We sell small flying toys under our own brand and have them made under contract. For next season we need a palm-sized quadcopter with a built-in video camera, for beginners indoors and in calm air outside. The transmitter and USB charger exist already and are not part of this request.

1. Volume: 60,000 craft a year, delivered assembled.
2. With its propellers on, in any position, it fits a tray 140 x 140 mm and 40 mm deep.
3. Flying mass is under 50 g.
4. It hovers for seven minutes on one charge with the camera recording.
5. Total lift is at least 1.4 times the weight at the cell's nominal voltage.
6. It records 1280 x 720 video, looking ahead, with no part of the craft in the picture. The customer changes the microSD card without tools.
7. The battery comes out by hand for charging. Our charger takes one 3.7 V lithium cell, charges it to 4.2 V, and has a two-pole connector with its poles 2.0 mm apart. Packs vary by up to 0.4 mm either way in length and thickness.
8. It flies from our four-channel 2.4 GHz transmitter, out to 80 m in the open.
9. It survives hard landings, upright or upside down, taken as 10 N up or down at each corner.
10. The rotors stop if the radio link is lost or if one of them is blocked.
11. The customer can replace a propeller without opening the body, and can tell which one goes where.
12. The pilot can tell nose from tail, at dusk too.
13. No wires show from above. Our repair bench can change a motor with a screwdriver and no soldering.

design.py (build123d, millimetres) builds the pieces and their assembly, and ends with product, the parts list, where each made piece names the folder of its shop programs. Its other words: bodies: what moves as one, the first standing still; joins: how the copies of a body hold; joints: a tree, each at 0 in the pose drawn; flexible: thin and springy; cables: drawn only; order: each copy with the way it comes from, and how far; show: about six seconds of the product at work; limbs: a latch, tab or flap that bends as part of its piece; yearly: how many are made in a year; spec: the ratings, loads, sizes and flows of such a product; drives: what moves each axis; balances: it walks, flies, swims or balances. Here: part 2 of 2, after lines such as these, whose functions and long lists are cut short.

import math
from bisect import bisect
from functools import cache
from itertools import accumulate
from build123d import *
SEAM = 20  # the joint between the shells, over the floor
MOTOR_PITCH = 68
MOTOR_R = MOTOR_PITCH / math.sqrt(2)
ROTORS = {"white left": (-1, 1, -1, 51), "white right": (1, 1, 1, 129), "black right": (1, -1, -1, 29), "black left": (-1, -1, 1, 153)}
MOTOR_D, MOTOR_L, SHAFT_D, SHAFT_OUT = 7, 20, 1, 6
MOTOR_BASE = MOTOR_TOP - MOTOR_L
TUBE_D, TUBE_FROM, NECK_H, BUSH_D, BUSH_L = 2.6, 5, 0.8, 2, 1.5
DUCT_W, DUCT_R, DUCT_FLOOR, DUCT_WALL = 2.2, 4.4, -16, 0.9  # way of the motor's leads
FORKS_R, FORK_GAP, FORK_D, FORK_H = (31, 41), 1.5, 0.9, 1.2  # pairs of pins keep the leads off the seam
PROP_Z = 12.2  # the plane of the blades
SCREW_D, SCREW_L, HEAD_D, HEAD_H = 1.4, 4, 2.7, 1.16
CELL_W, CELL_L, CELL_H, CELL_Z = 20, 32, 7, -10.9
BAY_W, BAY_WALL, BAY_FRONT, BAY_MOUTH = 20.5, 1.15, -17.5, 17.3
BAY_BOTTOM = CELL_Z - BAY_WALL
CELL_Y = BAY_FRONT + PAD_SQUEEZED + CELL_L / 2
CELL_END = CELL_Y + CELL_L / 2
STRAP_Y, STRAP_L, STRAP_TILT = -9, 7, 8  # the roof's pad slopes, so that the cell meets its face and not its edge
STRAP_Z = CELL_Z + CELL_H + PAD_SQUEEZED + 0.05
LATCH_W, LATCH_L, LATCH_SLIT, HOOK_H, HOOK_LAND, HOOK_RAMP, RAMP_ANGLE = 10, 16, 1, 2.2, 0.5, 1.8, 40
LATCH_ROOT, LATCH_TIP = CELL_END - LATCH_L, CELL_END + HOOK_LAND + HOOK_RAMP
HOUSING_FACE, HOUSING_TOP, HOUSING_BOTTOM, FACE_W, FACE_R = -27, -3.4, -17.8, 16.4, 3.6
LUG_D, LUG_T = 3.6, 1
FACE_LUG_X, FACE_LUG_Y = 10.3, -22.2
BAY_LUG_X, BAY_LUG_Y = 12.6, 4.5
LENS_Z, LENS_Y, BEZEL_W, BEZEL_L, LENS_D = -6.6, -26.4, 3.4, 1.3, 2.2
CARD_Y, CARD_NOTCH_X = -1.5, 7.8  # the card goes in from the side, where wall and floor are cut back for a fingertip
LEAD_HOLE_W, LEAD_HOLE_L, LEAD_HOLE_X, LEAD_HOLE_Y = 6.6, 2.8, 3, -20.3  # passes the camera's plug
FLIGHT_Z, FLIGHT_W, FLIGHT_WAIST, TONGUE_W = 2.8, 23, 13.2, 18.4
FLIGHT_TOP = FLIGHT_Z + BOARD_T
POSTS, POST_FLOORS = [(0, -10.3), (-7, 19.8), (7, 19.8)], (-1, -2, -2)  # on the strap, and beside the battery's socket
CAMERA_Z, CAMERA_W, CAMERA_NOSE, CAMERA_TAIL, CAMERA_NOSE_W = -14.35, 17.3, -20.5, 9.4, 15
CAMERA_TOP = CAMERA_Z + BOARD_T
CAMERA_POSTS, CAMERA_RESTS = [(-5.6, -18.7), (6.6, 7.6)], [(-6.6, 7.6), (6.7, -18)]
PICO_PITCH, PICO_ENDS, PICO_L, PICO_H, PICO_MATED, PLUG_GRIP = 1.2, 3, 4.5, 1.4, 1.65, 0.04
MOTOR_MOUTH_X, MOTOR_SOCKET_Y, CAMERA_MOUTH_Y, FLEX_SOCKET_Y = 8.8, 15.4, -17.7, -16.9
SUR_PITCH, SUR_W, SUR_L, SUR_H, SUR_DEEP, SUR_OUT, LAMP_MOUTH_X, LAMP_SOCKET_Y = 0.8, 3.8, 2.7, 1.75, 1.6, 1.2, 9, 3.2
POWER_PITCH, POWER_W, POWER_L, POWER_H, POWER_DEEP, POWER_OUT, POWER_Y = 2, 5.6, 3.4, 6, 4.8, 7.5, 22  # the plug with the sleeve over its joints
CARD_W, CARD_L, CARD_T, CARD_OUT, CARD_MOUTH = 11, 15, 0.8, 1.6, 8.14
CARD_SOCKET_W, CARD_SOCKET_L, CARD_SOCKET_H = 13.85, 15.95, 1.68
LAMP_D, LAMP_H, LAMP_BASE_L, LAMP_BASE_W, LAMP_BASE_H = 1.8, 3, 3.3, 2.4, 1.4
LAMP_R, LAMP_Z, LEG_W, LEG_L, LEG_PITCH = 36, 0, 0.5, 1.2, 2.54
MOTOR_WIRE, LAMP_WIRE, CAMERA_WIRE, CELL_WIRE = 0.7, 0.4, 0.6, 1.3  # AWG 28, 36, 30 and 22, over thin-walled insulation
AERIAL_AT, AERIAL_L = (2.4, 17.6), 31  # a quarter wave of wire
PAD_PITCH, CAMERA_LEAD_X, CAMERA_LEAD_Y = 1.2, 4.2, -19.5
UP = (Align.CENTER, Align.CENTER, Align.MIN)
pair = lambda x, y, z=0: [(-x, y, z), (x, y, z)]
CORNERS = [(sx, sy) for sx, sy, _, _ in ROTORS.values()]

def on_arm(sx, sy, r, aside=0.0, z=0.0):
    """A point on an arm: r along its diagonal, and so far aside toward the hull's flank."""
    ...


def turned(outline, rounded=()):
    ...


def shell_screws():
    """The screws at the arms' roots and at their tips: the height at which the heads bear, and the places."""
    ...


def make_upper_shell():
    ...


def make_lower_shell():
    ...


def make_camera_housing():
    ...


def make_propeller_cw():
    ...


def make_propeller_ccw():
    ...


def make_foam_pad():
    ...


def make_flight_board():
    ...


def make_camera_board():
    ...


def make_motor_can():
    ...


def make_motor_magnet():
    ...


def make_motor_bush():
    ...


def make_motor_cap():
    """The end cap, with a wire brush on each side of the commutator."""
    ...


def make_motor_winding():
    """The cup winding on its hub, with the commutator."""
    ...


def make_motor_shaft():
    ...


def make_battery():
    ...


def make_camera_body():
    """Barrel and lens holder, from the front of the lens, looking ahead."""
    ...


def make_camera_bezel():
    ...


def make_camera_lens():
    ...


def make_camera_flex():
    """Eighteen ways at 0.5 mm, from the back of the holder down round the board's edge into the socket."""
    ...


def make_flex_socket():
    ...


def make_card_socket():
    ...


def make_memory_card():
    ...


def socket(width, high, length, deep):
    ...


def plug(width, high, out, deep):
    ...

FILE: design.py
def pico_body(ways, grip):
    # The plug of a Pico-EZmate pair, from the mouth at y = 0 toward -y: two lugs key it and take the wires' pull; without contacts
    width, floor = PICO_ENDS + (ways - 1) * PICO_PITCH - 1.4 + grip, 0.3
    with BuildPart() as part:
        with BuildSketch(Plane.XY.offset(floor)):
            Rectangle(width, PICO_L - 0.6, align=(Align.CENTER, Align.MAX))
            with Locations((0, -PICO_L / 2)):
                Rectangle(width + 0.6, 1)
        extrude(amount=PICO_MATED - floor)
    return part.part


def pico_socket(ways):
    """A tray into which the plug is pressed from above."""
    pocket = pico_body(ways, 0)
    with BuildPart() as part:
        Box(PICO_ENDS + (ways - 1) * PICO_PITCH, PICO_L, PICO_H, align=(Align.CENTER, Align.MAX, Align.MIN))
        add(pocket, mode=Mode.SUBTRACT)
    return part.part


def make_motor_socket():
    return pico_socket(2)


def make_motor_plug():
    return pico_body(2, PLUG_GRIP)


def make_camera_socket():
    return pico_socket(3)


def make_camera_plug():
    return pico_body(3, PLUG_GRIP)


def make_lamp_socket():
    return socket(SUR_W, SUR_H, SUR_L, SUR_DEEP)


def make_lamp_plug():
    return plug(SUR_W, SUR_H, SUR_OUT, SUR_DEEP)


def make_battery_socket():
    return socket(POWER_W, POWER_L, POWER_H, POWER_DEEP)


def make_battery_plug():
    return plug(POWER_W, POWER_L, POWER_OUT, POWER_DEEP)


def make_lamp():
    """A 1.8 mm LED that shines down; the back of its base is z = 0."""
    r = LAMP_D / 2
    dome = turned([(0, 0), (r, 0), (r, -LAMP_H), (0, -LAMP_H)], [(r, -LAMP_H, 0.8)])
    with BuildPart() as part:
        with BuildSketch():
            RectangleRounded(LAMP_BASE_L, LAMP_BASE_W, 0.3)
        extrude(amount=-LAMP_BASE_H)
        add(dome)
        with Locations(pair(LEG_PITCH / 2, 0)):
            Box(LEG_W, LEG_W, LEG_L, align=UP)
    return part.part


def make_screw():
    r, head = SCREW_D / 2, HEAD_D / 2
    body = turned([(0, -SCREW_L), (0.15, -SCREW_L), (r, 0.8 * SCREW_D - SCREW_L), (r, 0), (head, 0), (head, HEAD_H), (0, HEAD_H)], [(head, HEAD_H, 0.5)])
    with BuildPart() as part:
        add(body)
        with BuildSketch(Plane.XY.offset(HEAD_H)):
            Rectangle(1.5, 0.35)
            Rectangle(0.35, 1.5)
        extrude(amount=-0.7, mode=Mode.SUBTRACT)
    return part.part


# ======== Where things lie
def at(x=0.0, y=0.0, z=0.0, turn=(0, 0, 0)):
    return Location((x, y, SEAM + z), turn)


def cable(d, finish, *points):
    return {"d": d, "finish": finish + " plastic", "through": [["frame", [x, y, SEAM + z], list(way)] for (x, y, z), way in points]}


def motor_lead(sx, sy, side, colour):
    """From the end cap round the foot, up the duct, through both forks, past the lamp's legs and the boss, and up to the plug."""
    aside, inward, duct, bend, lie = 0.37 * side, (-sx, -sy, 0), MOTOR_R - (MOTOR_D / 2 + DUCT_R) / 2, 2.2, 0.4
    here = lambda r, z, more=0.0: on_arm(sx, sy, r, aside + more, z)
    y, plug_z = sy * (MOTOR_SOCKET_Y - side * PICO_PITCH / 2), FLIGHT_TOP + PICO_MATED - 0.6
    return cable(MOTOR_WIRE, colour, (here(duct + 2 * bend, MOTOR_BASE), (0, 0, -1)), (here(duct + bend, MOTOR_BASE - bend), inward), (here(duct, MOTOR_BASE), (0, 0, 1)),
                 (here(duct, lie - bend), (0, 0, 1)), (here(duct - bend, lie), inward), (here(FORKS_R[1] - 0.3, lie), inward),
                 *[(here(LAMP_R + end * LAMP_BASE_L / 2, lie, 0.3 * side), inward) for end in (1, -1)], (here(FORKS_R[0], lie), inward), (here(26.5, lie, 0.5), inward),
                 ((sx * 13, y, 2.4), (-sx, 0, 0.8)), ((sx * MOTOR_MOUTH_X, y, plug_z), (-sx, 0, 0)))


def lamp_lead(sx, sy, side):
    """From a leg of the lamp, over the motor's leads through the inner fork, and along the hull's flank to the plug."""
    inward, lie, flank_x = (-sx, -sy, 0), 1, 12.2 + side * LAMP_WIRE * 0.6
    here = lambda r, more=0.0: on_arm(sx, sy, r, more + 0.25 * side, lie)
    y, plug_z = LAMP_SOCKET_Y - side * SUR_PITCH / 2, FLIGHT_TOP + SUR_H / 2
    past_leg = [(on_arm(sx, sy, LAMP_R - LEG_PITCH / 2, 0.5, lie), inward)] if side > 0 else []
    return cable(LAMP_WIRE, "red" if side == sx * sy else "black", (on_arm(sx, sy, LAMP_R + (side * LEG_PITCH - LEG_W) / 2, 0, lie), inward), *past_leg,
                 (here(FORKS_R[0]), inward), (here(26.5, 0.9), inward), (here(21, 1.6), inward), ((sx * flank_x, sy * 9.5, 2.4), (0, -sy, 0.6)),
                 ((sx * flank_x, sy * (y + 2), plug_z - 0.2), (0, -sy, 0.25)), ((sx * (LAMP_MOUTH_X + SUR_OUT), sy * y, plug_z), (-sx, 0, 0)))


def camera_lead(k, colour):
    """From the plug round a slack loop in the nose, and down through the lower shell to the camera board."""
    x, bend, plug_z, hole_y = k * PICO_PITCH, 1.9, FLIGHT_TOP + PICO_MATED - 0.6, CAMERA_LEAD_Y - 0.2
    loop_x, loop_y, low = LEAD_HOLE_X + x, hole_y - bend - 1, plug_z - 2 * bend
    return cable(CAMERA_WIRE, colour, ((x, CAMERA_MOUTH_Y, plug_z), (0, -1, 0)), ((loop_x - 1.6, loop_y, plug_z), (0, -1, 0)), ((loop_x - 1.6, loop_y - bend, plug_z - bend), (0, 0, -1)),
                 ((loop_x - 1.6, loop_y, low), (0, 1, 0)), ((loop_x - 0.6, hole_y, low - bend - 0.6), (0.3, 0, -1)),
                 ((CAMERA_LEAD_X + k * PAD_PITCH, CAMERA_LEAD_Y, CAMERA_TOP), (0, 0, -1)))


def battery_lead(side, colour):
    """From the corner of the cell, beside the latch, in a loop that lets the plug be pulled."""
    tab_x, tab_z, plug_y = 8, CELL_Z + CELL_H - 2.7 + side * 0.8, POWER_Y + side * POWER_PITCH / 2
    turn_z = tab_z - (plug_y - CELL_END)
    return cable(CELL_WIRE, colour, ((tab_x, CELL_END, tab_z), (0, 1, 0)), ((tab_x, plug_y, turn_z), (0, 0, -1)), ((tab_x / 2, plug_y, turn_z - tab_x / 2), (-1, 0, 0)),
                 ((0, plug_y, turn_z), (0, 0, 1)), ((0, plug_y, FLIGHT_Z - POWER_H - POWER_OUT), (0, 0, 1)))


def aerial(bend=3):
    """Up from its pad, and forward under the ridge of the canopy."""
    (x, y), top = AERIAL_AT, FLIGHT_TOP
    return cable(0.4, "white", ((x, y, top), (0, 0, 1)), ((x, y - bend, top + bend), (0, -1, 0)), ((0, y - AERIAL_L + bend * 0.6, top + bend), (0, -1, 0)))


if __name__ == "__main__":
    over = (180, 0, 0)
    motors = [at(sx * MOTOR_PITCH / 2, sy * MOTOR_PITCH / 2, MOTOR_BASE) for sx, sy in CORNERS]
    rotors = [at(sx * MOTOR_PITCH / 2, sy * MOTOR_PITCH / 2, PROP_Z, (0, 0, angle)) for sx, sy, _, angle in ROTORS.values()]
    motor_mouths = [at(sx * MOTOR_MOUTH_X, sy * MOTOR_SOCKET_Y, FLIGHT_TOP, (0, 0, -90 * sx)) for sx, sy in CORNERS]
    lamp_mouths = [at(sx * LAMP_MOUTH_X, sy * LAMP_SOCKET_Y, FLIGHT_TOP + SUR_H / 2, (0, 0, -90 * sx)) for sx, sy in CORNERS]
    camera_mouth, lens = at(0, CAMERA_MOUTH_Y, FLIGHT_TOP, (0, 0, 180)), at(0, LENS_Y, LENS_Z)
    battery_mouth, card_mouth = at(0, POWER_Y, FLIGHT_Z - POWER_H, (-90, 90, 0)), at(CARD_MOUTH, CARD_Y, CAMERA_Z, (180, 0, -90))
    lugs = pair(FACE_LUG_X, FACE_LUG_Y, HOUSING_TOP - LUG_T) + pair(BAY_LUG_X, BAY_LUG_Y, BAY_BOTTOM - LUG_T)
    screws = [*[at(x, y, FLIGHT_TOP) for x, y in POSTS], *[at(x, y, head, over) for head, places in shell_screws() for x, y, _ in places],
              *[at(*place, over) for place in lugs], *[at(x, y, CAMERA_TOP) for x, y in CAMERA_POSTS]]
    cw, ccw, foam, screw, lamp = make_propeller_cw(), make_propeller_ccw(), make_foam_pad(), make_screw(), make_lamp()
    can, magnet, bush, cap, winding, shaft = make_motor_can(), make_motor_magnet(), make_motor_bush(), make_motor_cap(), make_motor_winding(), make_motor_shaft()
    motor_socket, motor_plug, lamp_socket, lamp_plug = make_motor_socket(), make_motor_plug(), make_lamp_socket(), make_lamp_plug()
    assembly = Compound(children=[
        at() * make_upper_shell(),  # Upper shell-1
        at() * make_lower_shell(),  # Lower shell-1
        at() * make_camera_housing(),  # Camera housing-1
        rotors[0] * cw,  # White propeller CW-1
        rotors[1] * ccw,  # White propeller CCW-1
        rotors[2] * cw,  # Black propeller CW-1
        rotors[3] * ccw,  # Black propeller CCW-1
        *[place * can for place in motors],  # Motor can
        *[place * magnet for place in motors],  # Motor magnet
        *[place * Pos(Z=z) * bush for place in motors for z in (TUBE_FROM, MOTOR_L + NECK_H - BUSH_L)],  # Motor bush
        *[place * cap for place in motors],  # Motor end cap
        *[place * winding for place in motors],  # Motor winding
        *[place * shaft for place in motors],  # Motor shaft
        at(z=FLIGHT_Z) * make_flight_board(),  # Flight board-1
        *[place * motor_socket for place in motor_mouths],  # Motor socket
        *[place * motor_plug for place in motor_mouths],  # Motor plug
        *[place * lamp_socket for place in lamp_mouths],  # Lamp socket
        *[place * lamp_plug for place in lamp_mouths],  # Lamp plug
        camera_mouth * make_camera_socket(),  # Camera socket-1
        camera_mouth * make_camera_plug(),  # Camera plug-1
        battery_mouth * make_battery_socket(),  # Battery socket-1
        battery_mouth * make_battery_plug(),  # Battery plug-1
        at(0, CELL_Y, CELL_Z) * make_battery(),  # Battery-1
        at(0, STRAP_Y, STRAP_Z, (180 + STRAP_TILT, 0, 0)) * foam,  # Foam pad-1
        at(0, BAY_FRONT, CELL_Z + CELL_H / 2, (-90, 0, 0)) * foam,  # Foam pad-2
        at(z=CAMERA_Z) * make_camera_board(),  # Camera board-1
        at(0, FLEX_SOCKET_Y, CAMERA_Z, over) * make_flex_socket(),  # Flex socket-1
        card_mouth * make_card_socket(),  # Card socket-1
        card_mouth * Pos(0, CARD_OUT, CARD_SOCKET_H / 2) * make_memory_card(),  # Memory card-1
        lens * make_camera_body(),  # Camera body-1
        lens * make_camera_bezel(),  # Camera bezel-1
        lens * make_camera_lens(),  # Camera lens-1
        lens * make_camera_flex(),  # Camera flex-1
        *[at(*on_arm(sx, sy, LAMP_R, 0, LAMP_Z), (0, 0, 45 * sx * sy)) * lamp for sx, sy in CORNERS],  # Lamp
        *[place * screw for place in screws],  # Screw
    ])

MOTOR = "coreless brushed motor 7 x 20, 3.7 V 4.5 W, 12500 rpm/V, shaft 1 mm, leads AWG 28"  # sold in two hands, two of each
CAMERA = "camera module OV3660, 1280 x 720 video, 3.3 V 0.25 W, with lens and 18-way flex"
PROPELLERS = ["White propeller CW-1", "White propeller CCW-1", "Black propeller CW-1", "Black propeller CCW-1"]
copies = lambda name, first, last: [f"{name}-{k}" for k in range(first, last + 1)]
motor = lambda k: [f"Motor {part}-{k}" for part in ("can", "magnet", "end cap", "winding", "shaft")] + copies("Motor bush", 2 * k - 1, 2 * k)
spun = lambda turns, **others: {name: 360 * others.get(name.replace(" ", "_"), turns) for name in ROTORS}
SOCKETS = copies("Motor socket", 1, 4) + copies("Lamp socket", 1, 4) + ["Camera socket-1"]
BELOW, ABOVE = [0, 0, -1], [0, 0, 1]

product = {
    "name": "Palm-sized camera quadcopter",
    "yearly": 60000,
    "pieces": {
        "Upper shell": {"folder": "upper_shell", "material": "ABS", "finish": "black plastic"},
        "Lower shell": {"folder": "lower_shell", "material": "ABS", "finish": "black plastic"},
        "Camera housing": {"folder": "camera_housing", "material": "ABS", "finish": "black plastic"},
        "White propeller CW": {"folder": "propeller_cw", "material": "PP", "finish": "white plastic"},
        "Black propeller CW": {"folder": "propeller_cw", "material": "PP", "finish": "black plastic"},
        "White propeller CCW": {"folder": "propeller_ccw", "material": "PP", "finish": "white plastic"},
        "Black propeller CCW": {"folder": "propeller_ccw", "material": "PP", "finish": "black plastic"},
        "Foam pad": {"folder": "foam_pad", "material": "foam", "finish": "dark grey foam"},
        "Flight board": {"folder": "flight_board", "material": "FR4", "finish": "green plastic"},  # on both boards the finish is solder mask
        "Camera board": {"folder": "camera_board", "material": "FR4", "finish": "red plastic"},
        "Motor can": {"bought": MOTOR, "material": "steel", "finish": "nickel", "grams": 1.2},
        "Motor magnet": {"bought": MOTOR, "material": "steel", "finish": "steel", "grams": 1.45},
        "Motor bush": {"bought": MOTOR, "material": "sintered bronze", "finish": "bronze", "grams": 0.02},
        "Motor end cap": {"bought": MOTOR, "material": "PBT-GF30", "finish": "white plastic", "grams": 0.1},
        "Motor winding": {"bought": MOTOR, "material": "copper", "finish": "copper", "grams": 0.36},
        "Motor shaft": {"bought": MOTOR, "material": "stainless steel 420", "finish": "steel", "grams": 0.15},
        "Battery": {"bought": "lithium polymer cell 702030, 3.7 V 300 mAh 25 C, with protection circuit and thermistor, leads AWG 22", "finish": "aluminium", "grams": 8.2},
        "Battery socket": {"bought": "BT2.0 socket, 2 solid pins at 2.0 mm, 9 A", "material": "PA6", "finish": "white plastic", "grams": 0.15},
        "Battery plug": {"bought": "BT2.0 plug, 2 ways at 2.0 mm, 9 A", "material": "PA6", "finish": "white plastic", "grams": 0.15},
        "Motor socket": {"bought": "Molex Pico-EZmate 78171-0002 socket, 2 ways, 3 A", "material": "PA6", "finish": "#e8dfc8 plastic", "grams": 0.03},
        "Motor plug": {"bought": "Molex Pico-EZmate 78172-0002 plug, 2 ways, 3 A on AWG 28", "material": "PA6", "finish": "black plastic", "grams": 0.03},
        "Camera socket": {"bought": "Molex Pico-EZmate 78171-0003 socket, 3 ways", "material": "PA6", "finish": "#e8dfc8 plastic", "grams": 0.04},
        "Camera plug": {"bought": "Molex Pico-EZmate 78172-0003 plug, 3 ways", "material": "PA6", "finish": "black plastic", "grams": 0.04},
        "Lamp socket": {"bought": "JST SM02B-SURS-TF socket, 2 ways, 0.5 A", "material": "PA6", "finish": "#e8dfc8 plastic", "grams": 0.03},
        "Lamp plug": {"bought": "JST 02SUR-36L plug, 2 ways, 0.2 A", "material": "PA6", "finish": "white plastic", "grams": 0.02},
        "Flex socket": {"bought": "Hirose FH12-18S-0.5SH socket, 18 ways", "material": "PA6", "finish": "#e8dfc8 plastic", "grams": 0.2},
        "Card socket": {"bought": "Hirose DM3AT microSD socket, push-push", "finish": "stainless steel", "grams": 0.45},
        "Memory card": {"bought": "microSD card 8 GB", "finish": "black plastic", "grams": 0.25},
        "Camera body": {"bought": CAMERA, "finish": "black plastic", "grams": 0.2},
        "Camera bezel": {"bought": CAMERA, "finish": "aluminium", "grams": 0.03},
        "Camera lens": {"bought": CAMERA, "material": "acrylic", "finish": "clear", "grams": 0.01},
        "Camera flex": {"bought": CAMERA, "finish": "#b5651d plastic", "grams": 0.05, "flexible": True},
        "Lamp": {"bought": "LED 1.8 mm, 3 V 10 mA", "finish": "clear", "grams": 0.02},
        "Screw": {"bought": "TAPPING 1.4x4", "finish": "black oxide"},
    },
    "bodies": {"frame": ["Lower shell-1"],
               **{name + " rotor": [PROPELLERS[k], f"Motor winding-{k + 1}", f"Motor shaft-{k + 1}"] for k, name in enumerate(ROTORS)}},
    "joins": [
        *[[PROPELLERS[k - 1], f"Motor shaft-{k}", "press"] for k in range(1, 5)],
        *[[f"Motor can-{k}", "Upper shell-1", "press"] for k in range(1, 5)],  # on the crush ribs; the collar takes the thrust
        *[[f"{kind} plug-{k}", f"{kind} socket-{k}", "press"] for kind in ("Motor", "Lamp") for k in range(1, 5)],  # all plugs hold by their contacts and friction locks
        *[[one, "Flight board-1", "solder"] for one in SOCKETS + ["Battery socket-1"]],
        *[[one, "Camera board-1", "solder"] for one in ("Flex socket-1", "Card socket-1")],
        *[[one, "Lower shell-1", "glue"] for one in copies("Lamp", 1, 4)],  # a drop in each pocket
        *[[one, "Lower shell-1", "glue"] for one in copies("Foam pad", 1, 2)],  # self-adhesive
        ["Battery-1", "Lower shell-1", "snap"],
        ["Camera plug-1", "Camera socket-1", "press"], ["Battery plug-1", "Battery socket-1", "press"],
        ["Memory card-1", "Card socket-1", "press"], ["Camera flex-1", "Flex socket-1", "press"],  # a push-push latch and a flip lock
        *[[one, "Camera body-1", "glue"] for one in ("Camera bezel-1", "Camera lens-1", "Camera housing-1")],
    ],
    "joints": [{"name": name, "type": "hinge", "on": "frame", "moves": name + " rotor", "at": [sx * MOTOR_PITCH / 2, sy * MOTOR_PITCH / 2, SEAM + PROP_Z], "axis": [0, 0, spin]}
               for name, (sx, sy, spin, _) in ROTORS.items()],
    "limbs": [{"name": "battery latch", "of": "Lower shell-1", "box": [[-LATCH_W / 2 - 0.3, LATCH_ROOT, BAY_BOTTOM - 0.1], [LATCH_W / 2 + 0.3, LATCH_TIP + 0.1, CELL_Z + HOOK_H + 0.1]],
               "at": [0, LATCH_ROOT, SEAM + CELL_Z], "axis": [-1, 0, 0], "range": [0, 9]}],
    # Direct drive: 0.76 mN m an amp and 1.05 ohms, with 0.1 more in leads, plug, switch and shunt, and 0.1 in the cell, which all four share.
    # Hover takes 0.61 mN m at 17,600 rpm. Full throttle gives 18 g a rotor at 23,000 rpm on a fresh cell; at 3.7 V, which sags to 3.2 V,
    # it gives 16.3 g at 21,900 rpm and 1.24 A, together 1.55 times the weight.
    "drives": [{"joint": name, "by": [f"Motor can-{k}", f"Motor winding-{k}"], "rated": 0.0009, "peak": 0.0023, "speed": 138000, "brake": False}
               for k, name in enumerate(ROTORS, 1)],
    "balances": True,
    # Rails. VBAT: the cell, 3.7 V, 2.4 A in hover and 5.3 A at full throttle, by its 9 A plug to J1 of the flight board; pulling the plug cuts everything.
    #   +3V0: U4 on the flight board, 40 mA, for the controller U1, the gyro and accelerometer U2, the radio U3 and the shunts' amplifier U5.
    #   Camera board, 0.35 A from VBAT: a boost converter holds 3.66 V with the cell down to 2.4 V; from that a regulator gives 3.3 V 250 mA for processor,
    #   card and the sensor's logic, and another 2.8 V 25 mA for its pixels, by the flex.
    # Motors 1 to 4: 1.24 A each, 3 A stalled, switched low by Q1 to Q4, each with a flyback diode, from the 3 A sockets J2 to J5 by two leads in its arm.
    #   A shunt under each switch is read by U5, which gives the controller 0.75 V an amp: it ramps the starts, and cuts all four when one has drawn 2 A for 50 ms.
    # Lamps 1 to 4: 8 mA each, white at the nose and red at the tail, from J8 to J11 by two fine leads in each arm; Q5 switches them with the red two in the eyes.
    # Camera: VBAT, ground and trigger from J6. On every socket pin 1 is plus, with the red lead, or the white one of an anticlockwise motor.
    # There is no brake, encoder or stop button. Pull-downs keep Q1 to Q4 open unless the controller drives them; its program is no part of this design.
    "cables": [
        *[motor_lead(sx, sy, side, colour) for sx, sy, spin, _ in ROTORS.values() for side, colour in zip((sx * sy, -sx * sy), ("red", "blue") if spin < 0 else ("white", "black"))],
        *[lamp_lead(sx, sy, side) for sx, sy in CORNERS for side in (1, -1)],
        camera_lead(-1, "red"), camera_lead(0, "black"), camera_lead(1, "white"),
        battery_lead(-1, "red"), battery_lead(1, "black"), aerial(),
    ],
    # All that is wired goes into the open lower shell, with every lead in sight; the upper shell is a lid that nothing ties.
    # Plugs are on their leads, and the aerial on the flight board, before they go in; here each is put by itself
    "order": [
        {"put": ["Lower shell-1"]},
        {"put": ["Foam pad-2"], "from": ABOVE, "travel": 15},
        {"put": ["Foam pad-1"], "from": BELOW, "travel": 20},
        {"group": "camera", "steps": [
            {"put": ["Camera board-1"]},
            {"put": ["Flex socket-1", "Card socket-1"], "from": BELOW, "travel": 10},
            {"put": ["Camera body-1", "Camera bezel-1", "Camera lens-1", "Camera flex-1"], "from": [0, -1, 0], "travel": 15}]},
        {"group": "housing", "steps": [
            {"put": ["Camera housing-1"]},
            {"put": ["@camera"], "from": ABOVE, "travel": 20},
            {"put": copies("Screw", 16, 17), "from": ABOVE, "travel": 20}]},
        {"put": ["@housing"], "from": BELOW, "travel": 20},  # its plug goes up through the lower shell first
        {"put": copies("Screw", 12, 15), "from": BELOW, "travel": 20},
        {"group": "flight controller", "steps": [
            {"put": ["Flight board-1"]},
            {"put": SOCKETS, "from": ABOVE, "travel": 10},
            {"put": ["Battery socket-1"], "from": BELOW, "travel": 10}]},
        {"put": ["@flight controller"], "from": ABOVE, "travel": 20},
        {"put": copies("Screw", 1, 3), "from": ABOVE, "travel": 20},
        {"put": copies("Lamp", 1, 4), "from": ABOVE, "travel": 15},
        *[{"put": motor(k), "from": ABOVE, "travel": 25} for k in range(1, 5)],  # one at a time, with its leads held taut in the duct
        {"put": copies("Motor plug", 1, 4) + ["Camera plug-1"], "from": ABOVE, "travel": 10},
        *[{"put": [f"Lamp plug-{k}"], "path": [[2 * sx, 0, 0], [0, 0, 15]]} for k, (sx, _) in enumerate(CORNERS, 1)],
        {"put": ["Upper shell-1"], "from": ABOVE, "travel": 25},
        {"put": copies("Screw", 4, 11), "from": BELOW, "travel": 25},
        {"put": ["Memory card-1"], "from": [1, 0, 0], "travel": 25},
        {"put": ["Battery-1"], "from": [0, 1, 0], "travel": 60},
        {"put": ["Battery plug-1"], "from": BELOW, "travel": 25},
        {"put": PROPELLERS, "from": ABOVE, "travel": 15},
    ],
    "show": [
        {"light": True, "seconds": 0.5},
        {"move": spun(1), "seconds": 1},
        {"move": spun(6), "seconds": 1.5, "steady": True},
        {"move": spun(9, white_left=11, white_right=11), "seconds": 1.2, "steady": True},
        {"move": spun(14, white_left=16, black_right=14, white_right=14, black_left=12), "seconds": 1.2, "steady": True},
        {"move": spun(17), "seconds": 1.2},
    ],
    # Watts and hours are those of hover. The loads are one foot's share of a flat landing at 100 times the weight, and of one on its back.
    "spec": {"grams": 42, "volts": 3.7, "watts": 8, "run_hours": 0.12,
             "loads": [{"on": "Lower shell-1", "newtons": 10, "way": way, "at": [MOTOR_PITCH / 2, MOTOR_PITCH / 2, 0]} for way in (ABOVE, BELOW)]},
}
